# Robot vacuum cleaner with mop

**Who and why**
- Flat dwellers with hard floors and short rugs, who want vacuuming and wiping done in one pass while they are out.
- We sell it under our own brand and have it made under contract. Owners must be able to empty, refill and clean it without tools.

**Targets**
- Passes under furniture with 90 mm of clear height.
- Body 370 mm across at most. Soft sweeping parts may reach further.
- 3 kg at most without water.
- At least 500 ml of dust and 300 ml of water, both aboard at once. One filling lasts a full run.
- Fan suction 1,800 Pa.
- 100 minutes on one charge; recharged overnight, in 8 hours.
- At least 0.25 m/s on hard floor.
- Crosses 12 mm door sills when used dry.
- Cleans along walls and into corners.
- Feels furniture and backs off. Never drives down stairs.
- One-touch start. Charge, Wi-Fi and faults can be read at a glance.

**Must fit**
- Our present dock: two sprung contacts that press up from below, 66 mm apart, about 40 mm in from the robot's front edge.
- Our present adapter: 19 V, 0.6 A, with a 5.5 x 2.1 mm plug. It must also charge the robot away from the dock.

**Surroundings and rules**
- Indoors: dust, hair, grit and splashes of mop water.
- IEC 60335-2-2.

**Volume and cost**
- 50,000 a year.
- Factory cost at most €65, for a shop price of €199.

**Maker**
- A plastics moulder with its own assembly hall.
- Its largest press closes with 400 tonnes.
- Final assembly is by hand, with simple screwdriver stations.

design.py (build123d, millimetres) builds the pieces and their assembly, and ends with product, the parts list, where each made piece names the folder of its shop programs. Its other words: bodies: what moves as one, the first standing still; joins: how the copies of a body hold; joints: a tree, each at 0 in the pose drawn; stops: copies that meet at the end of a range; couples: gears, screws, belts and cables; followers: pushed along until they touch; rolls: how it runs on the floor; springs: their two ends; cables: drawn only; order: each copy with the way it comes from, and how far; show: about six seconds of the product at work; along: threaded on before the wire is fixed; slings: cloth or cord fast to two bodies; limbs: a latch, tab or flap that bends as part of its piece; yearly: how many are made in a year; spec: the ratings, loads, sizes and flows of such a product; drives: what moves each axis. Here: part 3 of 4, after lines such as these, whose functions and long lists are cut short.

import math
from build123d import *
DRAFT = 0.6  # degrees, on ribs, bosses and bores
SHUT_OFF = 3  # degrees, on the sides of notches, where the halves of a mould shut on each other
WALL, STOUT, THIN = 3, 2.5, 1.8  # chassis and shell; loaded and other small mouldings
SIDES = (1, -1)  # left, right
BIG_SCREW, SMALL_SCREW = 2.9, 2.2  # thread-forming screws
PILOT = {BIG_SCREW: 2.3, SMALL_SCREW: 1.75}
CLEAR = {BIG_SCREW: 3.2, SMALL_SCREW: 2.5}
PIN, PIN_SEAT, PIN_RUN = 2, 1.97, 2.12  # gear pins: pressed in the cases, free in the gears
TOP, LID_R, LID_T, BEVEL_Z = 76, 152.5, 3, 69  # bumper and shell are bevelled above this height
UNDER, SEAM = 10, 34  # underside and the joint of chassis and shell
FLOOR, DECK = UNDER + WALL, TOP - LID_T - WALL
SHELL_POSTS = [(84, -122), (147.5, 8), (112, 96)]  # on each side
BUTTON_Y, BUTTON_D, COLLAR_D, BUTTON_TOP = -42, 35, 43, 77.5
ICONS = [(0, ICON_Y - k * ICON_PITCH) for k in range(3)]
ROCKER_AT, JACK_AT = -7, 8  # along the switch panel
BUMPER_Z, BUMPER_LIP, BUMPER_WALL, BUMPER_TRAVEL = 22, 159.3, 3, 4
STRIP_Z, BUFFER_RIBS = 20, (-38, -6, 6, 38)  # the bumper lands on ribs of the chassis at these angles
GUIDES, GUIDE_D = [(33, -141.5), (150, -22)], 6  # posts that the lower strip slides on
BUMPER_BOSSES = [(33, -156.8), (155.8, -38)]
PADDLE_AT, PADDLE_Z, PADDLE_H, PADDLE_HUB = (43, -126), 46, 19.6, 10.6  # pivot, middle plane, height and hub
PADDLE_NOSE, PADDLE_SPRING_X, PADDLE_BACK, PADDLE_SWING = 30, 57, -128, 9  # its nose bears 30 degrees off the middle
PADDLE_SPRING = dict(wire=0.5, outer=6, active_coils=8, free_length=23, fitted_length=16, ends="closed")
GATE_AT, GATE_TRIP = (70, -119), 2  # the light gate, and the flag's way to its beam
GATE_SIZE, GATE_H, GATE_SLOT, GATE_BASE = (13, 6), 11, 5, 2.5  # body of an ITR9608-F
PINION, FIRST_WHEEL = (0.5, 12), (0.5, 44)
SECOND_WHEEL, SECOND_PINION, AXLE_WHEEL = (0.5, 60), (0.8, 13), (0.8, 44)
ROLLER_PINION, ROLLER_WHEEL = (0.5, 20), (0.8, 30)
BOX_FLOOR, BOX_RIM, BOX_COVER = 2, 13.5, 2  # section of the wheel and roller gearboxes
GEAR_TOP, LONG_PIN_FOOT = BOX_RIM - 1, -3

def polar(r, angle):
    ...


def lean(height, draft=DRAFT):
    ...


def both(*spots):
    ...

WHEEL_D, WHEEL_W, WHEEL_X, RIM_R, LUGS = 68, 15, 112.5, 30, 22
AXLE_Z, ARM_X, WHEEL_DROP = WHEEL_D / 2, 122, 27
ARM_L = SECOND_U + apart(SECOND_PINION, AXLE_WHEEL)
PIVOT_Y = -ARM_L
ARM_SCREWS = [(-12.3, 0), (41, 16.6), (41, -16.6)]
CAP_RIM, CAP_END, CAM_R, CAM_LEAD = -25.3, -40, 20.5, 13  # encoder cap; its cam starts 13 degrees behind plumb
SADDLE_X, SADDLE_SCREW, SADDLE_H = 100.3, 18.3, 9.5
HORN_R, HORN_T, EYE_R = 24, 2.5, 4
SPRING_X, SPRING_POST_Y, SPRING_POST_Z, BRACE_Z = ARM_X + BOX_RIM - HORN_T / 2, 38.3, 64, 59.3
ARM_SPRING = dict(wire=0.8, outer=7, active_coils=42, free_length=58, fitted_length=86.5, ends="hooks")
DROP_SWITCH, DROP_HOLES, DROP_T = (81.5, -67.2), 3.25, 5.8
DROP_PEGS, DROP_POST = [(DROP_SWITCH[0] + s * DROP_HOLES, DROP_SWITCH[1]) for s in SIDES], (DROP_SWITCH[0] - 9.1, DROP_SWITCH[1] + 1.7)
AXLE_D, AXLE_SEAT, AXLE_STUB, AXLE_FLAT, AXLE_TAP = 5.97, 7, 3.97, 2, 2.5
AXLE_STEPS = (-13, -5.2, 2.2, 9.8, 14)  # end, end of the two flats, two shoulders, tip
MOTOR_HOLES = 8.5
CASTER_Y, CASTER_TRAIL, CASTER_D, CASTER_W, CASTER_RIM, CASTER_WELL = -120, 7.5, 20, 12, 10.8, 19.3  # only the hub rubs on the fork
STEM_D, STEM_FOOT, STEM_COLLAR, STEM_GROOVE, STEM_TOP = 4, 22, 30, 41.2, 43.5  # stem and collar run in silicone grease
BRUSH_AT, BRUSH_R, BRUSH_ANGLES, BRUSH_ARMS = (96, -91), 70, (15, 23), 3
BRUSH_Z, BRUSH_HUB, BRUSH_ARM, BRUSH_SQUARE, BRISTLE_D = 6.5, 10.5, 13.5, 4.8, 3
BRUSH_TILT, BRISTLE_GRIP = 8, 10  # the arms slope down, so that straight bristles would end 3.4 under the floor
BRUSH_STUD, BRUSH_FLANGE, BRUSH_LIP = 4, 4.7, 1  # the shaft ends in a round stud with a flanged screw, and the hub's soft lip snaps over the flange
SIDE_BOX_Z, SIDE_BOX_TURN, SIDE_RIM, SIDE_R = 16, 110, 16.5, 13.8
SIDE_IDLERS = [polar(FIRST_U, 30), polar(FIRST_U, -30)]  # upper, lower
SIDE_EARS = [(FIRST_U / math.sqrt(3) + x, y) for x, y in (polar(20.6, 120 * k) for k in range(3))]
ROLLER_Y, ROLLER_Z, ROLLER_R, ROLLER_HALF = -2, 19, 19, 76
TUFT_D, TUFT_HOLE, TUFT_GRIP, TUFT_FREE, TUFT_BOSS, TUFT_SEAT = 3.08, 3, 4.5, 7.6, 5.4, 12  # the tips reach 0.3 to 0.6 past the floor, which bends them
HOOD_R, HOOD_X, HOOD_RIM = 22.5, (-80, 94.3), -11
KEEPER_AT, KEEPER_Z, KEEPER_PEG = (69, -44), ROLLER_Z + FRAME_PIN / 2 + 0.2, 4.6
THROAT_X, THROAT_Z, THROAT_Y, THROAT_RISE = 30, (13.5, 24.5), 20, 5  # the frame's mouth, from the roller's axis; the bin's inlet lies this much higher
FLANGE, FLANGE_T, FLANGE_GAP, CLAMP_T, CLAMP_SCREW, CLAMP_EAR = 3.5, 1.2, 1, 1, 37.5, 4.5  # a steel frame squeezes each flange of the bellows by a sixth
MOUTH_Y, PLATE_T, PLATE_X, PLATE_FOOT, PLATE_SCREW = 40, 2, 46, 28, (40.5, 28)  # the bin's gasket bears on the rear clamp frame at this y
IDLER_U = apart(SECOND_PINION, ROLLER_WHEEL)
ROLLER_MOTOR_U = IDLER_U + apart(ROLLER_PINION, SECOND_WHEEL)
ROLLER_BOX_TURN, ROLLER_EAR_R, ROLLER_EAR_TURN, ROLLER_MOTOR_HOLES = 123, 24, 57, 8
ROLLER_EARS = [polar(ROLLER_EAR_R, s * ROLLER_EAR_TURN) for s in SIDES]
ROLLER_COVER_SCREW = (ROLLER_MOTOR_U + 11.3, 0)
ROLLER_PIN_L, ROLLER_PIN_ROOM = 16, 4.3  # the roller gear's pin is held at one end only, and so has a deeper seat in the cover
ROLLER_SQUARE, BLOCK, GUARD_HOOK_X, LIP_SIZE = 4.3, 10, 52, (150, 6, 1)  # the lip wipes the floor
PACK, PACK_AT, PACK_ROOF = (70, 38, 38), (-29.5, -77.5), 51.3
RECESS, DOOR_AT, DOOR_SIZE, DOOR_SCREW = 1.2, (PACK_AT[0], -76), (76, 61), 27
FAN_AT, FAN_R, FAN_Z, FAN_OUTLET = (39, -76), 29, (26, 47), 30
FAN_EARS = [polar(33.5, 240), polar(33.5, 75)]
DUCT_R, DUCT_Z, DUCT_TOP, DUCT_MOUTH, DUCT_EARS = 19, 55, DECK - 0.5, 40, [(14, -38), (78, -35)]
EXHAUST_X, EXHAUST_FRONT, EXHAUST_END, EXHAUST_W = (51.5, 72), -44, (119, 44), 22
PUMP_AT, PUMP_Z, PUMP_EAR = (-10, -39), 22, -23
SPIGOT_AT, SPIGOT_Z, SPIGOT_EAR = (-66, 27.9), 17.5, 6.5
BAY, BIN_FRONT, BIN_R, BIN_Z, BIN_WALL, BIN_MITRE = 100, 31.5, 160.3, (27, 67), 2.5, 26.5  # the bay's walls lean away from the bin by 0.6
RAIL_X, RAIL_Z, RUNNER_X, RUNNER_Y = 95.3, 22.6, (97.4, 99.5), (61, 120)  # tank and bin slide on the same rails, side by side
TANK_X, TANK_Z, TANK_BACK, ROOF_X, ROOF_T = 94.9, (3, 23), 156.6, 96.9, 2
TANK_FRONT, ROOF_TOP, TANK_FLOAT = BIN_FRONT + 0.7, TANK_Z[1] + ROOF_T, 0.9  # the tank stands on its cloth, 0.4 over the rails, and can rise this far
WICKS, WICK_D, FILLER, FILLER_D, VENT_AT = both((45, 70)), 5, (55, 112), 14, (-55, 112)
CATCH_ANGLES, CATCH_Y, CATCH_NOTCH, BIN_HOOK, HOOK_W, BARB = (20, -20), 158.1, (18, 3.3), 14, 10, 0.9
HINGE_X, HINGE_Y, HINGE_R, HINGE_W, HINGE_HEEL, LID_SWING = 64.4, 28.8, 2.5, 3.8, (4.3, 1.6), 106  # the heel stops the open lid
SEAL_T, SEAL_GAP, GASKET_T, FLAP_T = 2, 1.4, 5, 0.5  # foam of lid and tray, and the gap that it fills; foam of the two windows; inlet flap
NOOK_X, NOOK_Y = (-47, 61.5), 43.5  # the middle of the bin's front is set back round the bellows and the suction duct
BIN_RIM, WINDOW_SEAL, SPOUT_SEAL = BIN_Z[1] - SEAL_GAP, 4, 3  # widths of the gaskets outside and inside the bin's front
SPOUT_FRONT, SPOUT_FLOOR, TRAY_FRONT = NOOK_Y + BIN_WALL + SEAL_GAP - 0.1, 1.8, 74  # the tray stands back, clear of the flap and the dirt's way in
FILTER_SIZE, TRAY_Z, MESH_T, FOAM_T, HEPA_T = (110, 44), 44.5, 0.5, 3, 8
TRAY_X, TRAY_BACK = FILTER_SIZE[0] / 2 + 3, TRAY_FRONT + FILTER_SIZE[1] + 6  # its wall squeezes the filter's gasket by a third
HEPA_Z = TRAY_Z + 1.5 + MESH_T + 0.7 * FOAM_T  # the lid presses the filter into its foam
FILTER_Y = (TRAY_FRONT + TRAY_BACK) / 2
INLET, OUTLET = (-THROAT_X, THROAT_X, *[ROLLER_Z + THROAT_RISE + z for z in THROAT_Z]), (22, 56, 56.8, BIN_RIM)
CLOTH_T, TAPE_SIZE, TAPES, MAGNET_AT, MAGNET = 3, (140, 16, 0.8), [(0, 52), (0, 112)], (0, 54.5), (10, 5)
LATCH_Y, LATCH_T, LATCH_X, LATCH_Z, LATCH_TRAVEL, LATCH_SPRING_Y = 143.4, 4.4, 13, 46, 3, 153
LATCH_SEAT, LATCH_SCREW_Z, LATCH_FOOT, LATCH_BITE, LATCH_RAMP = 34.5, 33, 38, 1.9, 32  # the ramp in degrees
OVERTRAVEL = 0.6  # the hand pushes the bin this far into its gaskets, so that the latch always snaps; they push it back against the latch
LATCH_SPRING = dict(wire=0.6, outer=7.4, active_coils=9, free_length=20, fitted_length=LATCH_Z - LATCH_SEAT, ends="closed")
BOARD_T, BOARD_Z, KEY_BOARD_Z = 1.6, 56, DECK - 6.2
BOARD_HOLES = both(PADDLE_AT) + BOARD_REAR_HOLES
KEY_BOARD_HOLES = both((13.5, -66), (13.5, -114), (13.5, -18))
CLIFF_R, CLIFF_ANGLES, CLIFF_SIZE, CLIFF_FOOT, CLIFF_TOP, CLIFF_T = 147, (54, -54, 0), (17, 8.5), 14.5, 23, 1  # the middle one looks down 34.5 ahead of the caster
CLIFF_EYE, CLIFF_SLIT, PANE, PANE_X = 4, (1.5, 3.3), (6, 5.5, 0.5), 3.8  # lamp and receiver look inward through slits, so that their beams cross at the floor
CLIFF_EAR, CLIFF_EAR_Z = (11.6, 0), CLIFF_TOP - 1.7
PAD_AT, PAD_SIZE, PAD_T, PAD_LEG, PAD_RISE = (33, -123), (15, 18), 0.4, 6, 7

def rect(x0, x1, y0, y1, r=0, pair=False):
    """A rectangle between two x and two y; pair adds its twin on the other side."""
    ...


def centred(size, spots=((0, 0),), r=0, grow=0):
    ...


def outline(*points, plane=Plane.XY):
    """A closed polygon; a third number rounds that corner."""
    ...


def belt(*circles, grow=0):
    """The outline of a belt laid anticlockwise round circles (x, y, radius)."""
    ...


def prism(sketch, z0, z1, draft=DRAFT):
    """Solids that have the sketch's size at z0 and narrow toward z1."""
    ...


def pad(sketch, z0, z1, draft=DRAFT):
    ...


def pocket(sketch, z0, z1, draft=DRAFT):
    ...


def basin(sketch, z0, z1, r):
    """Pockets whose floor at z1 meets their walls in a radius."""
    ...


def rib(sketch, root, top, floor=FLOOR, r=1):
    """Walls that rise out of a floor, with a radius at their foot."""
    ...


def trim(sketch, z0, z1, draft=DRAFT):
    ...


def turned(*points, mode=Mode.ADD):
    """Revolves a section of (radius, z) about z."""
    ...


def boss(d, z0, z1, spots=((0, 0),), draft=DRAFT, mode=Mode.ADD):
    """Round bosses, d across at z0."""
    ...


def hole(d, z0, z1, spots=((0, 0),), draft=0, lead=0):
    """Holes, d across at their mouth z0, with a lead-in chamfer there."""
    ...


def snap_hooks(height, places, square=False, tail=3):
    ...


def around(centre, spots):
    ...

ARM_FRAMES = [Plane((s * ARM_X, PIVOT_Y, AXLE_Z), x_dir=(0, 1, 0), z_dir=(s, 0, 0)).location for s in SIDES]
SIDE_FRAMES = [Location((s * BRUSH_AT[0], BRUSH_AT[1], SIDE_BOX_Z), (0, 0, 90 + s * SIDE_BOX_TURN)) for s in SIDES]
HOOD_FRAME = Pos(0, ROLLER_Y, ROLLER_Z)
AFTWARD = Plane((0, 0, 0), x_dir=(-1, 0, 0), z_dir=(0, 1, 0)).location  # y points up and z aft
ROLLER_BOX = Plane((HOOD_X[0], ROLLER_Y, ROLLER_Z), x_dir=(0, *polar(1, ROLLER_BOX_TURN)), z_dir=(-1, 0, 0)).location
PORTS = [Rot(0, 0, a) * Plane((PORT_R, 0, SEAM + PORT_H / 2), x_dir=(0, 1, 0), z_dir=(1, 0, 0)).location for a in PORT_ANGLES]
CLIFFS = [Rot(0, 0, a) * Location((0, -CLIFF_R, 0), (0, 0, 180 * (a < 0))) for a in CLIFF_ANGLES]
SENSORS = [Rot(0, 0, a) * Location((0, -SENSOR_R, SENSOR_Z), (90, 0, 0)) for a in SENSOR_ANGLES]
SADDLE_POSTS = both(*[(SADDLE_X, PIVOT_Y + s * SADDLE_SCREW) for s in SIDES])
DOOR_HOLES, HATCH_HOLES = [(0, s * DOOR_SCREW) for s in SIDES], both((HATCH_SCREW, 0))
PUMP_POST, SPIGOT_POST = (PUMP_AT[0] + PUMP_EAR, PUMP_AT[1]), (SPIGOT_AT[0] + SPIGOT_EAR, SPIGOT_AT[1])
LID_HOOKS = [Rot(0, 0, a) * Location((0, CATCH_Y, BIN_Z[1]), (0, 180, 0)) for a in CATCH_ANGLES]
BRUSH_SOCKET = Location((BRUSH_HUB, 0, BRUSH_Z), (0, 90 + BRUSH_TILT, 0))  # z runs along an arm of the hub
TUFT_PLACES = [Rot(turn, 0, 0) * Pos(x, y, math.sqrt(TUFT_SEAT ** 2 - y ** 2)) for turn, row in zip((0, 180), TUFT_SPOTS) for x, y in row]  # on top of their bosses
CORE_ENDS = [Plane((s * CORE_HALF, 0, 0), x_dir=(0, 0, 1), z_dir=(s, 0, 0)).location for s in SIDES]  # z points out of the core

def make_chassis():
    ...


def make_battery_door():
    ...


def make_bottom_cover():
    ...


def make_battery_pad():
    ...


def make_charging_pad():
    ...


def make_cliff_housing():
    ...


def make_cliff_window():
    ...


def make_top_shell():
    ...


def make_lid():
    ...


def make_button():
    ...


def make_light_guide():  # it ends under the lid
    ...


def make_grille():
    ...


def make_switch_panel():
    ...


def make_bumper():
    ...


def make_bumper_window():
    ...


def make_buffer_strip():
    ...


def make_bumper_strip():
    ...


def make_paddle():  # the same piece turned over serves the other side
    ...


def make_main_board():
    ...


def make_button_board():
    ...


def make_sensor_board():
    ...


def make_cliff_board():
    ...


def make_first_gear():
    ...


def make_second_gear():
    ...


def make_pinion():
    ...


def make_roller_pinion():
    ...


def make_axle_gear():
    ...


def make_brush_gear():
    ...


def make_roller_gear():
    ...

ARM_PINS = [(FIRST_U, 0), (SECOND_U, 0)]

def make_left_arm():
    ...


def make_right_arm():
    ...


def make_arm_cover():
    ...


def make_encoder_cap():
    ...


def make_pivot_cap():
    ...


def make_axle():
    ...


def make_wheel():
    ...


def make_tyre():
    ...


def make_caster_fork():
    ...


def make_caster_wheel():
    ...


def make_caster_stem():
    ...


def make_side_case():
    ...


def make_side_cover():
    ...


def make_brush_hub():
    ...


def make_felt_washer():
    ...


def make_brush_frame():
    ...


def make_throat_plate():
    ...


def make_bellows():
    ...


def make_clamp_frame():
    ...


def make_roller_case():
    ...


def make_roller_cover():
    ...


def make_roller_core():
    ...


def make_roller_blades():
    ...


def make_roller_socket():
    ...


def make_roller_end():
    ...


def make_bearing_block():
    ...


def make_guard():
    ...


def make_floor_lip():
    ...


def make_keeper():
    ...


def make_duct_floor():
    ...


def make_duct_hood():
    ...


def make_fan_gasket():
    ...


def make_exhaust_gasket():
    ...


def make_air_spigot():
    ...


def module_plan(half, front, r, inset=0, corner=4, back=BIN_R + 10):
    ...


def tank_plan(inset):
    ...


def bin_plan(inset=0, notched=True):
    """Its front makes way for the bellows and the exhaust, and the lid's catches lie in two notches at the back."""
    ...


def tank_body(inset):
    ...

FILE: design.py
def make_tank():
    foot, top = TANK_Z
    with BuildPart() as tank:
        add(tank_body(0))
        room = tank_body(BIN_WALL)
        add(room.fillet(1.2, [edge for edge in room.edges() if edge.bounding_box().max.Z < foot + BIN_WALL + 0.01]), mode=Mode.SUBTRACT)
        rib(rect(24, 25.6, 55, 125, pair=True), foot + 1, top, foot + BIN_WALL, 0.8)  # baffles, which also carry the roof
        boss(WICK_D + 3, foot + 1, foot + 3.5, WICKS)
        hole(WICK_D, foot, foot + 3.5, WICKS, lead=0.3)
        with Locations((SPIGOT_AT[0], TANK_FRONT + 1, SPIGOT_Z)):
            Cylinder(3, 4, rotation=(90, 0, 0), mode=Mode.SUBTRACT)
        pocket(centred(TAPE_SIZE, TAPES, grow=0.3), foot, foot + TAPE_SIZE[2], 0)  # beds of the hook tapes
    return tank.part


def make_tank_roof():
    under, rim = TANK_Z[1], BIN_Z[0] - TANK_FLOAT
    with BuildPart() as roof:
        pad(tank_plan(BIN_WALL + 0.1), under, under - 1, 0)  # lip that locates it for welding
        pocket(tank_plan(BIN_WALL + 1.5), under - 1, under, 0)
        pad(tank_plan(0.5), ROOF_TOP, rim)  # meets the bin when the floor lifts the tank
        pocket(tank_plan(2.2), rim, ROOF_TOP)
        pad(module_plan(ROOF_X, BIN_FRONT, BIN_R, corner=2, back=TANK_BACK), under, ROOF_TOP)  # its edges slide on the rails
        hole(FILLER_D, ROOF_TOP, under, [FILLER], lead=0.3)
        hole(2, ROOF_TOP, under, [VENT_AT])  # stem of the relief valve, and its two ports
        hole(1.3, ROOF_TOP, under, around(VENT_AT, both((2.8, 0))))
    return roof.part


def make_fill_plug():
    r = FILLER_D / 2
    with BuildPart() as plug:
        turned((0, 1), (r + 2.5, 1), (r + 2.5, 0), (r + 0.3, 0), (r + 0.3, -ROOF_T), (r + 0.7, -ROOF_T - 0.4), (r - 0.4, -4), (r - 2, -4), (r - 2, -0.5), (0, -0.5))
        pad(rect(r, r + 10, -3, 3, 2), 0, 1, 0)  # pull tab
    return plug.part


def make_cloth():
    with BuildPart() as cloth:
        pad(module_plan(TANK_X - 2, TANK_FRONT + 6, BIN_R - 10, corner=10), 0, CLOTH_T, 0)
    return cloth.part


def hinge_pins(d, reach=2 * HINGE_W):
    """The holes for the lid's hinge pins, from the inner end of each knuckle outward."""
    return [Solid.make_cylinder(d / 2, reach + 1, Plane((s * (HINGE_X - HINGE_W - 0.5), HINGE_Y, BIN_RIM), z_dir=(s, 0, 0))) for s in SIDES]


def inlet_window(reach=1):
    return Rot(90, 0, 0) * prism(rect(*INLET, 2), reach - NOOK_Y, -NOOK_Y - 3, 0)[0]


def outlet_notch():
    return prism(rect(OUTLET[0], OUTLET[1], NOOK_Y - 3, TRAY_FRONT + 3), BIN_RIM, OUTLET[2], SHUT_OFF)


def spout_plan(grow=0):
    """The tray's channel to the outlet."""
    return rect(OUTLET[0] - 2 - grow, TRAY_X + grow, SPOUT_FRONT - grow, TRAY_FRONT + 5)


def thumb_notch():
    return prism(rect(2.3 - LATCH_X, LATCH_X - 2.3, BIN_R - 5, BIN_R + 5), LATCH_Z - LATCH_TRAVEL - 1, BIN_RIM, -SHUT_OFF)


def make_bin():
    foot, top, back = BIN_Z[0], BIN_RIM, LATCH_Y + LATCH_T
    root, lug = foot + 1, HINGE_X + 0.15
    with BuildPart() as dust_bin:
        pad(bin_plan(), top, foot)
        basin(bin_plan(BIN_WALL), top, foot + BIN_WALL, 1)
        pad(rect(*RUNNER_X, *RUNNER_Y, pair=True), foot, RAIL_Z)  # its own runners, so that it works without the tank
        pad(rect(-12, 12, TANK_BACK + OVERTRAVEL + 0.1, BIN_R - 0.9), foot, RAIL_Z)  # keeps the tank in
        # ribs beside, under and behind the filter tray
        for y0, y1, ledge in ((TRAY_FRONT + 2, TRAY_FRONT + 12, TRAY_FRONT + 7), (TRAY_BACK - 10, TRAY_BACK + 1.7, TRAY_BACK - 8)):
            pad(rect(TRAY_X + 0.1, TRAY_X + 2.2, y0, y1, pair=True), root, top - 2)
            pad(rect(TRAY_X - 5, TRAY_X + 1, ledge - 1, ledge + 1, pair=True), root, TRAY_Z)
        pad(rect(TRAY_X - 6, TRAY_X + 2.2, TRAY_BACK - 0.3, TRAY_BACK + 1.7, pair=True), root, top - 2)
        pad(rect(OUTLET[1] - 6, OUTLET[1] - 4, SPOUT_FRONT + 4, SPOUT_FRONT + 14), root, OUTLET[2] - SPOUT_FLOOR)
        # knuckles of the lid's hinge, and the ledges that its catches hook under
        with Locations(*[(s * (lug + HINGE_W / 2), HINGE_Y, top) for s in SIDES]):
            Cylinder(HINGE_R, HINGE_W, rotation=(0, 90, 0))
        pad(rect(lug, lug + HINGE_W, HINGE_Y, BIN_FRONT + 1, pair=True), top, top - HINGE_R, 0)
        with Locations(*[Rot(0, 0, a) for a in CATCH_ANGLES]):
            pad(rect(-HOOK_W / 2 - 1, HOOK_W / 2 + 1, CATCH_Y - 2, CATCH_Y), top, BIN_Z[1] - BIN_HOOK)
        # guide of the latch
        pad(rect(-LATCH_X - 2, LATCH_X + 2, LATCH_Y - 2.1, LATCH_Y + 0.1), root, top)
        pad(rect(LATCH_X - 0.1, LATCH_X + 2.1, LATCH_Y - 1.5, BIN_R - 1.6, pair=True), root, top)
        pad(rect(LATCH_X - 2.4, LATCH_X + 1, back - 0.05, back + 2.1, pair=True), root, top)
        pad(rect(6, 8, LATCH_Y - 1, back, pair=True), root, LATCH_FOOT - LATCH_TRAVEL)  # its lower stops
        boss(11.4, root, LATCH_SEAT, [(0, LATCH_SPRING_Y)])  # seat of its spring; the flange of its screw stops under it
        hole(8.4, foot, LATCH_SCREW_Z, [(0, LATCH_SPRING_Y)], DRAFT)
        hole(6.2, LATCH_SEAT, LATCH_SCREW_Z, [(0, LATCH_SPRING_Y)])
        add([*thumb_notch(), *outlet_notch(), inlet_window(), *hinge_pins(PIN_SEAT)], mode=Mode.SUBTRACT)
    return dust_bin.part


def make_bin_lid():
    under, filter_top, lug, (heel, drop) = BIN_Z[1], HEPA_Z + HEPA_T, HINGE_X - 0.15, HINGE_HEEL
    with BuildPart() as lid:
        pad(bin_plan(notched=False), under, under + BIN_WALL, 0)
        for x in (12, 45):  # fingers that keep the filter down
            for y in (FILTER_Y - FILTER_SIZE[1] / 2 + 2.2, FILTER_Y + FILTER_SIZE[1] / 2 - 2.2):
                pad(centred((1.6, 4), both((x, y))), under, filter_top)
        pad(rect(30, 33, NOOK_Y + 4, 140, 1.4, pair=True), under + BIN_WALL, DECK - 0.1, 60)  # runners: the deck keeps the lid flat on its seal
        boss(MAGNET[0] + 2.6, under, under - MAGNET[1], [MAGNET_AT])
        hole(MAGNET[0] + 0.15, under - MAGNET[1], under, [MAGNET_AT], DRAFT, 0.3)
        pocket(rect(-8.4, 8.4, LATCH_Y + 0.05, LATCH_Y + LATCH_T + 0.15), under, under + BIN_WALL, 0)  # the latch's tongue passes here
        # knuckles
        pad(rect(lug - HINGE_W, lug, HINGE_Y - heel, BIN_FRONT + 1, pair=True), under, under + BIN_WALL, 0)
        pad(rect(lug - HINGE_W, lug, HINGE_Y - heel, HINGE_Y, pair=True), under, BIN_RIM - drop, 0)
        pad(rect(lug - HINGE_W, lug, HINGE_Y, HINGE_Y + HINGE_R, pair=True), under, BIN_RIM, 0)
        with Locations(*[(s * (lug - HINGE_W / 2), HINGE_Y, BIN_RIM) for s in SIDES]):
            Cylinder(HINGE_R, HINGE_W, rotation=(0, 90, 0))
        add(hinge_pins(PIN_RUN), mode=Mode.SUBTRACT)
        snap_hooks(BIN_HOOK, LID_HOOKS, square=True, tail=8)  # a fingertip lifts their tails
    return lid.part


def make_lid_seal():
    with BuildSketch() as plan:  # covers the rims of bin and filter tray
        add(bin_plan(4.4))
        add([rect(-TRAY_X - 2, TRAY_X + 2, TRAY_FRONT - 2, TRAY_BACK + 2, 3), spout_plan(2)], mode=Mode.SUBTRACT)
        add(rect(-LATCH_X - 4, LATCH_X + 4, LATCH_Y - 4, BIN_R, 2), mode=Mode.SUBTRACT)
    with BuildPart() as seal:
        pad(bin_plan(), 0, SEAL_T, 0)
        pocket(plan.sketch, 0, SEAL_T, 0)
        pocket(centred(FILTER_SIZE, [(0, FILTER_Y)], 1.5, grow=0.2), 0, SEAL_T, 0)
        pocket(rect(-LATCH_X - 0.4, LATCH_X + 0.4, LATCH_Y - 0.4, BIN_R + 5, 1), 0, SEAL_T, 0)
    return seal.part


def make_filter_tray():
    half, front, top, (x0, x1, sill, _) = TRAY_X, TRAY_FRONT, BIN_RIM, OUTLET
    with BuildPart() as tray:
        pad(rect(-half, half, front, TRAY_BACK, 2.5), top, TRAY_Z)
        pad(spout_plan(), top, sill - SPOUT_FLOOR)
        pad(rect(x0 - SPOUT_SEAL, x1 + SPOUT_SEAL, SPOUT_FRONT, SPOUT_FRONT + THIN), top, sill - SPOUT_SEAL)  # seat of its gasket
        pad(rect(x0 + 5, x1 - 5, TRAY_BACK - 4, TRAY_BACK + 12, 3), top, top - THIN)  # pull tab, in line with the gasket that drags
        basin(rect(1.5 - half, half - 1.5, front + 1.5, TRAY_BACK - 1.5, 1.2), top, TRAY_Z + 1.5, 0.7)
        with GridLocations(26.5, 21, 4, 2):
            pocket(centred((24, 18.5), [(0, FILTER_Y)], 2), TRAY_Z + 1.5, TRAY_Z, 0)
        add(outlet_notch(), mode=Mode.SUBTRACT)
    return tray.part


def filter_sheet(thickness):
    with BuildPart() as sheet:
        pad(centred(FILTER_SIZE, r=1.5, grow=1.2), 0, thickness, 0)
    return sheet.part


def make_filter_mesh():
    return filter_sheet(MESH_T)


def make_foam_filter():
    return filter_sheet(FOAM_T)


def window_gasket(x0, x1, z0, z1, width, thickness=GASKET_T):
    with BuildPart() as gasket:  # y of the piece is the robot's z
        pad(rect(x0 - width, x1 + width, z0 - width, z1 + width, 3), 0, thickness, 0)
        pocket(rect(x0, x1, z0, z1, 1.5), 0, thickness, 0)
    return gasket.part


def make_inlet_gasket():
    return window_gasket(*INLET, WINDOW_SEAL)


def make_outlet_gasket():
    return window_gasket(*OUTLET[:3], DUCT_TOP - WINDOW_SEAL, WINDOW_SEAL)


def make_tray_gasket():
    x0, x1, z0, z1 = OUTLET
    with BuildPart() as gasket:  # keeps unfiltered air from the outlet
        pad(rect(x0 - SPOUT_SEAL, x1 + SPOUT_SEAL, z0 - SPOUT_SEAL, z1, 1), 0, SEAL_T, 0)
        pocket(rect(x0, x1, z0, z1 + 5, 1), 0, SEAL_T, 0)
    return gasket.part


def make_inlet_flap():
    x0, x1, z0, z1 = INLET
    with BuildPart() as flap:  # glued along its top; the air lifts it, and it keeps the dust in when the bin is out
        pad(rect(x0 - 1.5, x1 + 1.5, z0 - 1.5, z1 + 4, 1.5), 0, FLAP_T, 0)
    return flap.part


def make_latch():
    back, top, spot = LATCH_Y + LATCH_T, DECK + LATCH_BITE, [(0, LATCH_SPRING_Y)]
    crest = back - 0.8
    with BuildPart() as latch:
        for end in (BIN_Z[1], LATCH_FOOT):
            pad(rect(-LATCH_X, LATCH_X, back - 2.6, back), LATCH_Z, end)
        for end in (top, LATCH_FOOT):  # ribs that run on the guide and carry the foot of the ramp
            pad(centred((2, 3), [(x, LATCH_Y + 1.5) for x in (-7, 0, 7)]), LATCH_Z, end)
        pad(rect(-7.75, 7.75, back - 2.37, back - 0.23), BIN_Z[1], top)  # tongue
        extrude(outline((crest, top), (crest - 5, top), (crest - 5, top - lean(5, LATCH_RAMP)), plane=Plane.YZ), LATCH_X, both=True, mode=Mode.SUBTRACT)
        pad(rect(2.8 - LATCH_X, LATCH_X - 2.8, back - 1.5, BIN_R - 0.8, 1), LATCH_Z, LATCH_Z + STOUT)  # a finger presses this down
        pad(rect(4 - LATCH_X, LATCH_X - 4, BIN_R - 3.2, BIN_R - 1), LATCH_Z + STOUT, LATCH_Z + STOUT + 4.5, 3)  # and pulls the bin out by this
        boss(5.9, LATCH_Z, LATCH_SCREW_Z, spot)  # its screw is driven home on the end of this
        hole(PILOT[BIG_SCREW], LATCH_SCREW_Z, LATCH_Z - 2, spot, DRAFT, 0.3)
    return latch.part


def coil_spring(spring):
    with BuildPart() as coil:
        boss(spring["outer"], 0, spring["fitted_length"], draft=0)
        hole(spring["outer"] - 2 * spring["wire"], 0, spring["fitted_length"])
    return coil.part


def make_arm_spring():
    return coil_spring(ARM_SPRING)


def make_paddle_spring():
    return coil_spring(PADDLE_SPRING)


def make_latch_spring():
    return coil_spring(LATCH_SPRING)


def screw(d, length, head, height, point):
    with BuildPart() as piece:
        turned((0, -length), (point[0], -length), (d / 2, point[1] - length), (d / 2, 0), (head / 2, 0), (head / 2, height / 2), (head * 0.32, height), (0, height))
        with PolarLocations(0, 2, 0, 180):
            pocket(centred((head * 0.55, head * 0.13)), height, height / 2, 0)
    return piece.part


def make_tapping_screw(d, length):
    return screw(d, length, 1.9 * d, 0.83 * d, (0.1 * d, 0.8 * d))


def make_flanged_screw(d, length, flange):
    """A thread-forming screw whose washer is pressed on its head."""
    with BuildPart() as piece:
        with Locations((0, 0, 0.8)):
            add(screw(d, length + 0.8, 1.9 * d, 0.65 * d, (0.1 * d, 0.8 * d)))
        boss(flange, 0, 0.8, draft=0)
    return piece.part


def make_machine_screw(d, length):
    return screw(d, length, min(2 * d, 5.6), 0.81 * d, (0.38 * d, 0.12 * d))

def make_dowel(d, length):
    with BuildPart() as dowel:
        boss(d, 0, length, draft=0)
        chamfer(dowel.edges().filter_by(GeomType.CIRCLE), 0.2)
    return dowel.part


def make_ring(bore, outside, length, edge=0):
    with BuildPart() as ring:
        boss(outside, 0, length, draft=0)
        hole(bore, 0, length)
        if edge:
            chamfer(ring.edges().filter_by(GeomType.CIRCLE), edge)
    return ring.part


def make_e_clip():
    with BuildPart() as clip:
        add(make_ring(3.2, 7, 0.6))
        pocket(outline((0, 1.3), (4, 1.1), (4, -1.1), (0, -1.3)), 0, 0.6, 0)
    return clip.part


def make_motor(d, length, nose, shaft, holes, thread, rise=1.5, tabs=2.5, encoder=False):
    """A brushed motor's can behind z = 0."""
    with BuildPart() as can:
        turned((0, 0), (d / 2, 0, 0.9), (d / 2, 3 - length), (d / 2 - 0.5, 3 - length), (d / 2 - 0.5, -length), (0, -length))
        boss(nose, 0, rise, draft=0)
        hole(shaft + 0.04, rise, -3)
        hole(thread, 0, -5, [(0, s * holes) for s in SIDES])
        boss(nose, -length, -length - 1.5, draft=0)
        pad(centred((0.4, 2.4), both((d / 3, 0))), -length, -length - tabs, 0)  # terminals
        if encoder:
            boss(d - 2, -length - 1.5, -length - 2.7, draft=0)  # Hall board
            boss(12, -length - 2.7, -length - 5.2, draft=0)  # magnet disc
    return can.part


def make_motor_shaft(d, length):
    with BuildPart() as shaft:
        turned((0, -2.9), (d / 2, -2.9), (d / 2, length - 0.2), (d / 2 - 0.2, length), (0, length))
    return shaft.part


def make_fan_housing():
    foot, top = FAN_Z
    with BuildPart() as fan:
        turned((0, foot - 12), (14, foot - 12, 2), (14, foot), (FAN_R, foot, 3), (FAN_R, top, 3), (0, top))
        pad(rect(FAN_R - 15, FAN_R, 0, FAN_OUTLET, 0), foot + 2, top - 2, 0)  # outlet
        for x, y in FAN_EARS:
            pad(belt((x, y, 3.6), (0.7 * x, 0.7 * y, 6)), foot, foot + 2, 0)
        hole(CLEAR[BIG_SCREW], foot, foot + 2, FAN_EARS)
        hole(2 * FAN_R - 3.6, foot + 3, top - 3)
        pocket(rect(FAN_R - 13.4, FAN_R - 1.6, 0, FAN_OUTLET), foot + 3.6, top - 3.6, 0)
        hole(24, top, top - 3)  # inlet
        hole(3.06, foot + 3, foot - 9)
    return fan.part


def make_impeller():
    foot = FAN_Z[0] + 3.3
    with BuildPart() as impeller:
        turned((0, foot - 12), (1.5, foot - 12), (1.5, foot), (22, foot), (22, foot + 1.2), (4, foot + 1.2), (2, foot + 6), (0, foot + 6))
        with PolarLocations(15.5, 9):
            pad(Rot(0, 0, 40) * centred((13, 1)), foot + 1.2, FAN_Z[1] - 5, 0)
    return impeller.part


def make_pump():
    with BuildPart() as pump:
        with Locations((8.5, 0, 0)):
            Cylinder(7.75, 19, rotation=(0, 90, 0))
        trim(centred((40, 12)), -8, 8, 0)
        pad(rect(-18, -1, -6, 6, 2), -7.75, 9, 0)
        pad(rect(PUMP_EAR - 3.5, -15, -3.5, 3.5, 2), -1, 1, 0)
        hole(CLEAR[BIG_SCREW], -1, 1, [(PUMP_EAR, 0)])
        boss(3, 9, 15, [(-13, 0)], 3)
    return pump.part


def make_battery():
    length, width, height = PACK
    with BuildPart() as pack:  # four 18650 cells, two by two, in a sleeve
        with BuildSketch(Plane.YZ):
            RectangleRounded(width, height, 9.4)
        extrude(amount=length / 2, both=True)
        chamfer(pack.faces().filter_by(Axis.X).edges(), 0.8)
    return pack.part


def make_side_bristles():
    with BuildPart() as bundle:  # as the floor bends it
        with BuildSketch(Plane(BRUSH_SOCKET).offset(BRUSH_ARM)):
            Ellipse(BRISTLE_D / 2 - 0.1, BRISTLE_D / 2 - 0.15, rotation=90)
        for x, z, width, depth in ((34, 3.3, 3.6, 2.7), (46, 2, 4.6, 2.4), (58, 1.2, 5.8, 2), (BRUSH_R, 0.8, 7, 1.6)):
            with BuildSketch(Plane.YZ.offset(x)):
                with Locations((0, z)):
                    Ellipse(width / 2, depth / 2)
        loft()
        with Locations(BRUSH_SOCKET):
            boss(BRISTLE_D, BRUSH_ARM - BRISTLE_GRIP, BRUSH_ARM + 0.5, draft=0)
    return bundle.part


def make_tuft():
    with BuildPart() as tuft:
        turned((0, -TUFT_GRIP), (TUFT_D / 2, -TUFT_GRIP), (TUFT_D / 2, 0), (2.4, TUFT_FREE - 0.1), (0, TUFT_FREE))
    return tuft.part


def make_hepa_filter():
    (length, width), pleats = FILTER_SIZE, 25
    with BuildPart() as hepa:
        pad(centred(FILTER_SIZE, r=1.5), 0, HEPA_T, 0)
        pocket(centred(FILTER_SIZE, grow=-2), 0, HEPA_T, 0)
        folds = [(1.5 - length / 2 + k * (length - 3) / (2 * pleats), 0.3 + k % 2 * (HEPA_T - 1.6)) for k in range(2 * pleats + 1)]
        extrude(outline(*folds, *[(x, z + 1) for x, z in folds[::-1]], plane=Plane.XZ), width / 2 - 1, both=True)
    return hepa.part


def make_filter_gasket():
    with BuildPart() as band:  # closed-cell foam, sold on the filter's frame
        pad(centred(FILTER_SIZE, r=3, grow=2), 1.5, HEPA_T - 0.5, 0)
        pocket(centred(FILTER_SIZE, r=1.5), 0, HEPA_T, 0)
    return band.part


def make_relief_valve():
    with BuildPart() as valve:
        turned((0, 0.9), (1.5, 0.9), (4.5, 0.3), (4.5, 0), (1.05, 0), (1.05, -ROOF_T), (1.5, -ROOF_T - 0.3), (0.7, -ROOF_T - 2), (0, -ROOF_T - 2))
    return valve.part


def make_tape():
    with BuildPart() as tape:
        pad(centred(TAPE_SIZE), 0, TAPE_SIZE[2], 0)
    return tape.part


def make_air_socket():
    with BuildPart() as socket:
        turned((1.6, -1), (4, -1), (4, 0), (3.05, 0), (3.05, BIN_WALL), (3.7, BIN_WALL), (2.6, 4), (1.6, 8), (0.3, 8), (1.6, 5.5))
    return socket.part


def make_light_gate():
    with BuildPart() as gate:
        pad(centred(GATE_SIZE), 0, -GATE_H, 0)
        pocket(centred((GATE_SLOT, GATE_SIZE[1])), -GATE_H, -GATE_BASE, 0)
    return gate.part


def make_drop_switch():
    with BuildPart() as case:
        pad(rect(-6.4, 6.4, -1.5, 5, 0.4), -DROP_T / 2, DROP_T / 2, 0)
        hole(2.1, -DROP_T / 2, DROP_T / 2, both((DROP_HOLES, 0)))
        pad(centred((0.5, 3.5), [(x, -3.25) for x in (-5.08, 0, 5.08)]), -0.6, 0.6, 0)
        pocket(centred((2.5, 2.8), [(-1.5, 3.6)]), -0.85, 0.85, 0)
        hole(1.3, -1.7, 1.7, [(-5.4, 5.3)])
    return case.part


def make_drop_lever():
    with BuildPart() as lever:
        with Locations(Location((-5.4, 5.3), 12.5)):
            Cylinder(0.6, 3.2)
            pad(rect(0, 10.8, -0.15, 0.15), -1.6, 1.6, 0)
        with Locations((-1.5, 5.05)):
            Cylinder(0.8, 2.1, rotation=(90, 0, 0))
    return lever.part


def make_key_switch():
    with BuildPart() as body:
        pad(centred((6, 6)), 0, 3.5, 0)
        pad(centred((9, 0.7), [(0, s * 2.25) for s in SIDES]), 0, 0.3, 0)
        hole(3.7, 3.5, 2.45)
    return body.part


def make_key_plunger():
    with BuildPart() as plunger:
        turned((0, 2.7), (1.75, 2.7), (1.75, 5, 0.15), (0, 5))
    return plunger.part


def make_rocker_housing():
    with BuildPart() as housing:
        pad(centred((15, 10.5), r=1), 0, 1.5, 0)
        pad(centred((13.2, 8.2)), 0, -10.5, 0)
        for s in SIDES:
            extrude(outline((s * 6.55, -THIN), (s * 7.3, -2.4), (s * 6.55, -6.8), plane=Plane.XZ), 1.9, both=True)
        pocket(centred((11.2, 6.8)), 1.5, -4, 0)
        with Locations((0, 0, 0.75)):
            Cylinder(0.65, 7.7, rotation=(90, 0, 0), mode=Mode.SUBTRACT)
        pad(centred((0.8, 2.8), [(0, 0), (5, 0)]), -10.5, -16.5, 0)
    return housing.part


def make_rocker():
    with BuildPart() as rocker:
        with BuildSketch(Plane.XZ):
            Circle(5.45)
            Polygon((0, 1.05), (-5.45, 2.1), (-5.45, -2), (5.45, -2), (5.45, 2.1), align=None, mode=Mode.INTERSECT)
        extrude(amount=3.25, both=True)
        Cylinder(0.6, 7.6, rotation=(90, 0, 0))
    return rocker.part


def make_jack():
    with BuildPart() as jack:
        turned((0, -13), (3.25, -13), (3.25, -8), (4, -8), (4, 0), (5, 0), (5, 2), (2.9, 2), (2.9, -7), (1, -7), (1, 0), (0, 0))
    return jack.part


def make_nut(d, across, height):
    with BuildPart() as nut:
        with BuildSketch():
            RegularPolygon(across / 2, 6, major_radius=False)
        extrude(amount=height)
        hole(d, 0, height)
    return nut.part


# ---- Assembly
FLIP = Rot(180, 0, 0)


def phases(angle, *stages):
    """The angles at which a train's gears mesh, from its first gear's; a stage is (gear, way to the next gear, next gear)."""
    angles = [angle]
    for gear, way, following in stages:
        angles.append(way + 180 - (180 - (way - angles[-1]) * gear[1]) / following[1])
    return angles


def at(frames, spots, z=0, turn=0):
    return [frame * Location((*spot, z), (0, 0, turn)) for frame in frames for spot in spots]


def point(place, spot=(0, 0, 0)):
    return [round(v, 2) for v in (place * Pos(spot)).position]


def way(place, direction=(0, 0, 1)):
    return [round(v, 4) for v in (place * Pos(direction)).position - place.position]


WORLD, CENTRE, AXLE = [Pos()], [(0, 0)], [(ARM_L, 0)]
ARM_PHASES = phases(0, (AXLE_WHEEL, 180, SECOND_PINION), (SECOND_WHEEL, 180, PINION), (FIRST_WHEEL, 180, PINION))
SIDE_PHASES = [phases(a - 90 - s * SIDE_BOX_TURN, (FIRST_WHEEL, -30, PINION), (FIRST_WHEEL, 90, PINION), (FIRST_WHEEL, 210, PINION)) for s, a in zip(SIDES, BRUSH_ANGLES)]
ROLLER_PHASES = phases(0, (ROLLER_WHEEL, 0, SECOND_PINION), (SECOND_WHEEL, 0, ROLLER_PINION))
ROLLER = Plane((0, ROLLER_Y, ROLLER_Z), x_dir=(0, *polar(1, ROLLER_BOX_TURN)), z_dir=(1, 0, 0)).location
ROLLER_MOTOR = ROLLER_BOX * Pos(ROLLER_MOTOR_U, 0)
BRUSHES = [Location((s * BRUSH_AT[0], BRUSH_AT[1], 0), (0, 0, a)) for s, a in zip(SIDES, BRUSH_ANGLES)]
BRISTLES = [hub * Rot(0, 0, 360 * k / BRUSH_ARMS) for hub in BRUSHES for k in range(BRUSH_ARMS)]
SIDE_MOTORS = [frame * Pos(0, 0, SIDE_RIM + BOX_COVER) * FLIP for frame in SIDE_FRAMES]
PADDLES = [Location((s * PADDLE_AT[0], PADDLE_AT[1], PADDLE_Z), (0, 90 - 90 * s, 0)) for s in SIDES]
DROP_SWITCHES = [Location((s * DROP_SWITCH[0], DROP_SWITCH[1], FLOOR + DROP_T / 2), (0, 90 - 90 * s, 0)) for s in SIDES]
ARM_SPRINGS = [Plane((s * SPRING_X, PIVOT_Y + EYE_R, AXLE_Z + HORN_R), z_dir=(0, ARM_SPRING["fitted_length"], 2)).location for s in SIDES]
PADDLE_SPRINGS = [Location((s * PADDLE_SPRING_X, PADDLE_BACK, PADDLE_Z), (-90, 0, 0)) for s in SIDES]
KEY = Pos(0, BUTTON_Y, KEY_BOARD_Z + BOARD_T)
ROCKER, JACK = PORTS[2] * Pos(ROCKER_AT, 0, THIN), PORTS[2] * Pos(JACK_AT, 0, THIN)
CASTER_AXLE = Location((0, CASTER_Y + CASTER_TRAIL, CASTER_D / 2), (0, 90, 0))
FAN, PUMP = Pos(*FAN_AT, 0), Pos(*PUMP_AT, PUMP_Z)
SPIGOT = Plane((*SPIGOT_AT, SPIGOT_Z), x_dir=(0, 0, 1), z_dir=(-1, 0, 0)).location
FILTER = Pos(0, FILTER_Y, TRAY_Z + 1.5)
COVER_SCREWS = around(DOOR_AT, DOOR_HOLES) + around(FAN_AT, HATCH_HOLES)
THROAT = Pos(0, 0, ROLLER_Z) * AFTWARD
CLAMP_Y = (ROLLER_Y + THROAT_Y + FLANGE_GAP, MOUTH_Y - CLAMP_T)
CLAMPS = [THROAT * Pos(0, sum(THROAT_Z) / 2 + rise, y) for rise, y in zip((0, THROAT_RISE), CLAMP_Y)]
ROLLER_CORE = ROLLER * Rot(0, 0, 90) * Rot(0, -90, 0)
TUFT_FRAMES = [ROLLER_CORE * place for place in TUFT_PLACES]
BIN_FACE = Location((0, NOOK_Y + lean(BIN_RIM), 0), (90 + DRAFT, 0, 0))  # z points out of the bin's front


def copies(places, piece):
    return [place * piece for place in places]


if __name__ == "__main__":
    big, small = make_tapping_screw(BIG_SCREW, 9.5), make_tapping_screw(SMALL_SCREW, 9.5)
    short, long, gear_pin, long_pin = make_tapping_screw(SMALL_SCREW, 6.5), make_tapping_screw(BIG_SCREW, 16), make_dowel(PIN, 14), make_dowel(PIN, 18)
    first_gear, second_gear, pinion, bush = make_first_gear(), make_second_gear(), make_pinion(), make_ring(6, 10, 6, 0.3)
    flanged = make_flanged_screw(SMALL_SCREW, 6.5, 8)
    assembly = Compound(children=[
        make_chassis(),  # Chassis-1
        make_top_shell(),  # Top shell-1
        *copies(at(WORLD, both(*SHELL_POSTS), SEAM - WALL), FLIP * big),  # Shell screw
        Pos(0, 0, TOP - LID_T) * make_lid(),  # Lid-1
        Pos(0, BUTTON_Y, 0) * make_button(),  # Button-1
        *copies(at(WORLD, ICONS), make_light_guide()),  # Light guide
        Pos(0, 0, KEY_BOARD_Z) * make_button_board(),  # Button board-1
        KEY * make_key_switch(),  # Key switch-1
        KEY * make_key_plunger(),  # Key plunger-1
        *copies(at(WORLD, KEY_BOARD_HOLES, KEY_BOARD_Z), FLIP * short),  # Button board screw
        *copies(PORTS[:2], make_grille()),  # Grille
        PORTS[2] * make_switch_panel(),  # Switch panel-1
        ROCKER * make_rocker_housing(),  # Main switch-1
        ROCKER * Location((0, 0, 0.75), (0, 11, 0)) * make_rocker(),  # Rocker-1
        JACK * make_jack(),  # Charging socket-1
        JACK * Pos(0, 0, -THIN - 4) * Rot(0, 0, 30) * make_nut(8, 13, 4),  # Socket nut-1
        Pos(*PACK_AT, UNDER + RECESS + PACK[2] / 2) * make_battery(),  # Battery-1
        Pos(*PACK_AT, PACK_ROOF - 3) * make_battery_pad(),  # Battery pad-1
        Pos(*DOOR_AT, UNDER + RECESS) * make_battery_door(),  # Battery door-1
        Pos(*FAN_AT, UNDER + RECESS) * make_bottom_cover(),  # Bottom cover-1
        *copies(at(WORLD, COVER_SCREWS, UNDER), FLIP * short),  # Cover screw
        *copies(at(WORLD, both(PAD_AT), UNDER), make_charging_pad()),  # Charging pad
        *copies(CLIFFS, make_cliff_housing()),  # Cliff housing
        *copies(at(CLIFFS, both((PANE_X, 0)), CLIFF_FOOT), make_cliff_window()),  # Cliff window
        *copies(at(CLIFFS, [CLIFF_EAR], CLIFF_EAR_Z + 1.5), short),  # Cliff screw
        *copies(at(CLIFFS, CENTRE, CLIFF_TOP + CLIFF_T), FLIP * make_cliff_board()),  # Cliff board
        Pos(0, 0, BOARD_Z) * make_main_board(),  # Main board-1
        *copies(at(WORLD, BOARD_HOLES, BOARD_Z + BOARD_T), big),  # Board screw
        *copies(at(WORLD, both(GATE_AT), BOARD_Z), make_light_gate()),  # Light gate
        make_bumper(),  # Bumper-1
        make_bumper_window(),  # Bumper window-1
        make_buffer_strip(),  # Buffer strip-1
        make_bumper_strip(),  # Bumper strip-1
        *copies(SENSORS, make_sensor_board()),  # Sensor board
        *copies(at(WORLD, both(*BUMPER_BOSSES), STRIP_Z + 0.8), FLIP * short),  # Bumper screw
        *copies(at(WORLD, both(*GUIDES), BUMPER_Z + 0.3), make_flanged_screw(BIG_SCREW, 6.5, 12)),  # Guide screw
        *copies(PADDLES, make_paddle()),  # Paddle
        *copies(PADDLE_SPRINGS, make_paddle_spring()),  # Paddle spring
        ARM_FRAMES[0] * make_left_arm(),  # Left arm-1
        ARM_FRAMES[1] * make_right_arm(),  # Right arm-1
        *copies(at(ARM_FRAMES, CENTRE, BOX_RIM), make_arm_cover()),  # Arm cover
        *copies(at(ARM_FRAMES, ARM_SCREWS, BOX_RIM + BOX_COVER), small),  # Arm screw
        *copies(ARM_FRAMES, make_motor(24.4, 30.8, 6.5, 2, MOTOR_HOLES, 3, encoder=True)),  # Wheel motor
        *copies(ARM_FRAMES, make_motor_shaft(2, 10)),  # Wheel motor shaft
        *copies(at(ARM_FRAMES, [(0, s * MOTOR_HOLES) for s in SIDES], BOX_FLOOR), make_machine_screw(3, 5)),  # Wheel motor screw
        *copies([f * Location((0, 0, CAP_RIM), (0, 0, s * (CAM_LEAD - 90))) for s, f in zip(SIDES, ARM_FRAMES)], FLIP * make_encoder_cap()),  # Encoder cap
        *copies(at(ARM_FRAMES, ARM_PINS[:1], 1), gear_pin),  # Arm gear pin
        *copies(at(ARM_FRAMES, ARM_PINS[1:], LONG_PIN_FOOT), long_pin),  # Second gear pin
        *copies(at(ARM_FRAMES, CENTRE, 4.2, ARM_PHASES[3]), pinion),  # Pinion
        *copies(at(ARM_FRAMES, ARM_PINS[:1], GEAR_TOP - 7.5, ARM_PHASES[2]), first_gear),  # First gear
        *copies(at(ARM_FRAMES, ARM_PINS[1:], GEAR_TOP, ARM_PHASES[1]), FLIP * second_gear),  # Second gear
        *copies(at(ARM_FRAMES, AXLE, 3), make_axle_gear()),  # Axle gear
        *copies(at(ARM_FRAMES, AXLE), make_axle()),  # Axle
        *copies(at(ARM_FRAMES, AXLE, -4), bush),  # Bush
        *copies(at(ARM_FRAMES, AXLE, BOX_RIM - 3.5), make_ring(4, 8, 4, 0.2)),  # Outer bush
        *copies(at(ARM_FRAMES, AXLE, WHEEL_X - ARM_X), make_wheel()),  # Wheel
        *copies(at(ARM_FRAMES, AXLE, WHEEL_X - ARM_X), make_tyre()),  # Tyre
        *copies(at(ARM_FRAMES, AXLE, AXLE_STEPS[0] - THIN), FLIP * make_machine_screw(AXLE_TAP, 6)),  # Wheel screw
        *copies(at(WORLD, both((SADDLE_X, PIVOT_Y)), AXLE_Z, 90), make_pivot_cap()),  # Pivot cap
        *copies(at(WORLD, SADDLE_POSTS, AXLE_Z + SADDLE_H), long),  # Pivot screw
        *copies(ARM_SPRINGS, make_arm_spring()),  # Arm spring
        *copies(at(WORLD, both((SPRING_X, SPRING_POST_Y)), SPRING_POST_Z), flanged),  # Spring screw
        *copies(DROP_SWITCHES, make_drop_switch()),  # Drop switch
        *copies(DROP_SWITCHES, make_drop_lever()),  # Drop lever
        *copies(at(WORLD, both(DROP_POST), FLOOR + DROP_T), flanged),  # Drop switch screw
        Pos(0, CASTER_Y, 0) * make_caster_fork(),  # Caster fork-1
        Pos(0, CASTER_Y, 0) * make_caster_stem(),  # Caster stem-1
        Pos(0, CASTER_Y, STEM_GROOVE + 0.025) * make_e_clip(),  # Caster clip-1
        CASTER_AXLE * make_caster_wheel(),  # Caster wheel-1
        CASTER_AXLE * Pos(0, 0, -9) * make_dowel(3, 18),  # Caster pin-1
        *copies(SIDE_FRAMES, make_side_case()),  # Side case
        *copies(at(SIDE_FRAMES, CENTRE, SIDE_RIM), make_side_cover()),  # Side cover
        *copies(at(SIDE_FRAMES, SIDE_EARS, SIDE_RIM + BOX_COVER), small),  # Side case screw
        *copies(SIDE_MOTORS, make_motor(24.4, 18, 6, 2, MOTOR_HOLES, 2)),  # Side motor
        *copies(SIDE_MOTORS, make_motor_shaft(2, 8)),  # Side motor shaft
        *copies(at(SIDE_MOTORS, [(0, s * MOTOR_HOLES) for s in SIDES], BOX_COVER), make_machine_screw(2, 4)),  # Side motor screw
        *copies(at(SIDE_FRAMES, SIDE_IDLERS, -1), long_pin),  # Side gear pin
        *copies([f * Location((0, 0, 15.6), (0, 0, a[3])) for f, a in zip(SIDE_FRAMES, SIDE_PHASES)], FLIP * pinion),  # Pinion
        *copies([f * Location((*SIDE_IDLERS[0], 14.1), (0, 0, a[2])) for f, a in zip(SIDE_FRAMES, SIDE_PHASES)], FLIP * first_gear),  # First gear
        *copies([f * Location((*SIDE_IDLERS[1], 9.6), (0, 0, a[1])) for f, a in zip(SIDE_FRAMES, SIDE_PHASES)], FLIP * first_gear),  # First gear
        *copies([f * Location((0, 0, 5.8), (0, 0, a[0])) for f, a in zip(SIDE_FRAMES, SIDE_PHASES)], FLIP * make_brush_gear()),  # Brush gear
        *copies(at(BRUSHES, CENTRE, FLOOR - 1), make_felt_washer()),  # Felt washer
        *copies(BRUSHES, make_brush_hub()),  # Brush hub
        *copies(BRISTLES, make_side_bristles()),  # Side bristles
        *copies(at(BRUSHES, CENTRE, BRUSH_Z + 1 - BRUSH_LIP), FLIP * make_flanged_screw(SMALL_SCREW, 6.5, BRUSH_FLANGE)),  # Brush screw
        HOOD_FRAME * make_brush_frame(),  # Brush frame-1
        *copies(at(WORLD, both(KEEPER_AT), KEEPER_Z), make_keeper()),  # Keeper
        *copies(at(WORLD, both(KEEPER_AT), KEEPER_Z + STOUT), big),  # Keeper screw
        THROAT * make_throat_plate(),  # Throat plate-1
        Pos(0, 0, ROLLER_Z) * make_bellows(),  # Bellows-1
        *copies(CLAMPS, make_clamp_frame()),  # Clamp frame
        *copies(at(CLAMPS, both((CLAMP_SCREW, 0)), CLAMP_T), short),  # Clamp screw
        *copies(at(WORLD, both(PLATE_SCREW), PLATE_FOOT + STOUT), small),  # Throat screw
        ROLLER_BOX * make_roller_case(),  # Roller case-1
        ROLLER_BOX * Pos(0, 0, BOX_RIM) * make_roller_cover(),  # Roller cover-1
        *copies(at([ROLLER_BOX], ROLLER_EARS, BOX_RIM + BOX_COVER), make_tapping_screw(BIG_SCREW, 22)),  # Roller case screw
        ROLLER_BOX * Pos(*ROLLER_COVER_SCREW, BOX_RIM + BOX_COVER) * small,  # Roller cover screw-1
        ROLLER_MOTOR * make_motor(27.7, 37.8, 10, 2.3, ROLLER_MOTOR_HOLES, 2.5, rise=2, tabs=5),  # Roller motor-1
        ROLLER_MOTOR * make_motor_shaft(2.3, 12),  # Roller motor shaft-1
        *copies(at([ROLLER_MOTOR], [(0, s * ROLLER_MOTOR_HOLES) for s in SIDES], BOX_FLOOR), make_machine_screw(2.5, 5)),  # Roller motor screw
        ROLLER_BOX * Pos(0, 0, 1) * make_dowel(PIN, ROLLER_PIN_L),  # Roller gear pin-1
        ROLLER_BOX * Pos(IDLER_U, 0, LONG_PIN_FOOT) * long_pin,  # Second gear pin-3
        ROLLER_MOTOR * Location((0, 0, GEAR_TOP - 7.5), (0, 0, ROLLER_PHASES[2])) * make_roller_pinion(),  # Roller pinion-1
        ROLLER_BOX * Location((IDLER_U, 0, GEAR_TOP), (0, 0, ROLLER_PHASES[1])) * FLIP * second_gear,  # Second gear-3
        ROLLER_BOX * Pos(0, 0, 8.5) * FLIP * make_roller_gear(),  # Roller gear-1
        ROLLER_BOX * Pos(0, 0, -3.5) * bush,  # Bush-3
        ROLLER_CORE * make_roller_core(),  # Roller core-1
        ROLLER_CORE * make_roller_blades(),  # Roller blades-1
        *copies(TUFT_FRAMES, make_tuft()),  # Tuft
        ROLLER_CORE * CORE_ENDS[1] * make_roller_socket(),  # Roller socket-1
        ROLLER_CORE * CORE_ENDS[0] * make_roller_end(),  # Roller end-1
        HOOD_FRAME * Location((ROLLER_HALF + 1, 0, 0), (0, 90, 0)) * make_bearing_block(),  # Bearing block-1
        HOOD_FRAME * make_guard(),  # Guard-1
        HOOD_FRAME * Location((0, 19, HOOD_RIM - 2 - LIP_SIZE[1] / 2), (90, 0, 0)) * make_floor_lip(),  # Floor lip-1
        FAN * make_fan_housing(),  # Fan-1
        FAN * make_impeller(),  # Impeller-1
        *copies(at([FAN], FAN_EARS, FAN_Z[0] + 2), big),  # Fan screw
        FAN * Pos(0, 0, FAN_Z[1]) * make_fan_gasket(),  # Fan gasket-1
        make_duct_floor(),  # Duct floor-1
        make_duct_hood(),  # Duct hood-1
        Location((0, EXHAUST_FRONT + lean(DUCT_Z), 0), (90 + DRAFT, 0, 0)) * make_exhaust_gasket(),  # Exhaust gasket-1
        Location((0, DUCT_MOUTH + lean(DUCT_Z + THIN) + GASKET_T, 0), (90 + DRAFT, 0, 0)) * make_outlet_gasket(),  # Outlet gasket-1
        *copies(at(WORLD, DUCT_EARS, DUCT_Z + THIN), big),  # Duct screw
        PUMP * make_pump(),  # Pump-1
        PUMP * Pos(PUMP_EAR, 0, 1) * big,  # Pump screw-1
        SPIGOT * make_air_spigot(),  # Air spigot-1
        Pos(*SPIGOT_POST, SPIGOT_Z + 1.5) * short,  # Spigot screw-1
        make_tank(),  # Tank-1
        make_tank_roof(),  # Tank roof-1
        Pos(*FILLER, ROOF_TOP) * make_fill_plug(),  # Fill plug-1
        Pos(*VENT_AT, ROOF_TOP) * make_relief_valve(),  # Relief valve-1
        Location((SPIGOT_AT[0], TANK_FRONT + 0.05, SPIGOT_Z), (-90, 0, 0)) * make_air_socket(),  # Air socket-1
        *copies(at(WORLD, WICKS, TANK_Z[0]), make_dowel(WICK_D + 1, 4)),  # Wick
        *copies(at(WORLD, TAPES, TANK_Z[0]), make_tape()),  # Hook tape
        *copies(at(WORLD, TAPES, TANK_Z[0] - TAPE_SIZE[2]), make_tape()),  # Loop tape
        make_cloth(),  # Cloth-1
        make_bin(),  # Bin-1
        make_bin_lid(),  # Bin lid-1
        *copies([Location((s * (HINGE_X - 4), HINGE_Y, BIN_RIM), (0, 90 * s, 0)) for s in SIDES], make_dowel(PIN, 8)),  # Lid pin
        Pos(*MAGNET_AT, BIN_Z[1] - MAGNET[1]) * make_dowel(*MAGNET),  # Magnet-1
        Pos(0, 0, BIN_Z[1] - SEAL_T) * make_lid_seal(),  # Lid seal-1
        make_filter_tray(),  # Filter tray-1
        FILTER * make_filter_mesh(),  # Filter mesh-1
        FILTER * Pos(0, 0, MESH_T) * make_foam_filter(),  # Foam filter-1
        Pos(0, FILTER_Y, HEPA_Z) * make_hepa_filter(),  # HEPA filter-1
        Pos(0, FILTER_Y, HEPA_Z) * make_filter_gasket(),  # Filter gasket-1
        BIN_FACE * make_inlet_gasket(),  # Inlet gasket-1
        Pos(0, SPOUT_FRONT - NOOK_Y, 0) * BIN_FACE * make_tray_gasket(),  # Tray gasket-1
        Pos(0, BIN_WALL + FLAP_T, 0) * BIN_FACE * make_inlet_flap(),  # Inlet flap-1
        make_latch(),  # Latch-1
        Pos(0, LATCH_SPRING_Y, LATCH_SEAT) * make_latch_spring(),  # Latch spring-1
        Pos(0, LATCH_SPRING_Y, LATCH_SCREW_Z) * FLIP * make_flanged_screw(BIG_SCREW, 9.5, 8),  # Latch screw-1
    ])


# ---- Product
UP, DOWN, FORE, AFT, LEFT, RIGHT = [0, 0, 1], [0, 0, -1], [0, -1, 0], [0, 1, 0], [1, 0, 0], [-1, 0, 0]
HANDS = list(zip(("left", "right"), SIDES, (1, 2)))  # name, sign of x, number of the copies
BLACK, NATURAL = "#1c1d21 plastic", "white plastic"
HEPA = "pleated HEPA filter 110 x 44 x 8 with closed-cell foam gasket"
BLOWER = "brushless suction motor with blower and driver, 14.4 V 15 W, 24000 rpm, 1800 Pa"


def made(name, material, finish=BLACK, **more):
    return {name: {"folder": name.lower().replace(" ", "_"), "material": material, "finish": finish, **more}}


def bought(what, *names, **more):
    return {name: {"bought": what, **more} for name in names}


def motor(what, name, grams, holes, thread, pitch):
    threads = [{"male": False, "d": thread, "pitch": pitch, "from": [0, s * holes, 0], "to": [0, s * holes, -4]} for s in SIDES]
    return bought(what, name, material="steel", finish="zinc steel", grams=grams, threads=threads) | bought(what, name + " shaft", material="steel", finish="steel", grams=0.3)


def flanged_screws(d, pitch, length, flange, grams, *names):
    threads = [{"male": True, "d": d, "pitch": -pitch, "from": [0, 0, 0], "to": [0, 0, -length]}]
    return bought(f"washer-head thread-forming screw {d} x {length}, flange {flange}", *names, material="steel", finish="zinc steel", grams=grams, threads=threads)


def every(name, count, side=1):
    """The copies of a piece; with side 2, as many again that follow them."""
    return [f"{name}-{k + 1 + count * (side - 1)}" for k in range(count)]


def put(names, origin=UP, travel=80):
    return {"put": [names] if isinstance(names, str) else names, "from": origin, "travel": travel}


def group(name, first, *steps):
    return {"group": name, "steps": [{"put": [first]}, *steps]}


def hinge(name, on, where, axis, **more):
    return {"name": name, "type": "hinge", "on": on, "moves": name, "at": where, "axis": axis, **more}


def slide(name, on, where, axis, travel, **more):
    return {"name": name, "type": "slide", "on": on, "moves": name, "at": where, "axis": axis, "range": [0, travel], **more}


def mesh(follows, drive, wheel, pinion, *between):
    return {"follows": follows, "drive": drive, "ratio": -wheel[1] / pinion[1], "between": list(between)}


def lead(d, colour, *stops):
    """A cable; each stop is x, y, z and the way it runs there, after the body's name if that isn't the chassis."""
    named = [stop if isinstance(stop[0], str) else ("chassis", *stop) for stop in stops]
    return {"d": d, "finish": f"{colour} rubber", "through": [[body, [round(v, 1) for v in where], list(heading)] for body, *where, heading in named]}
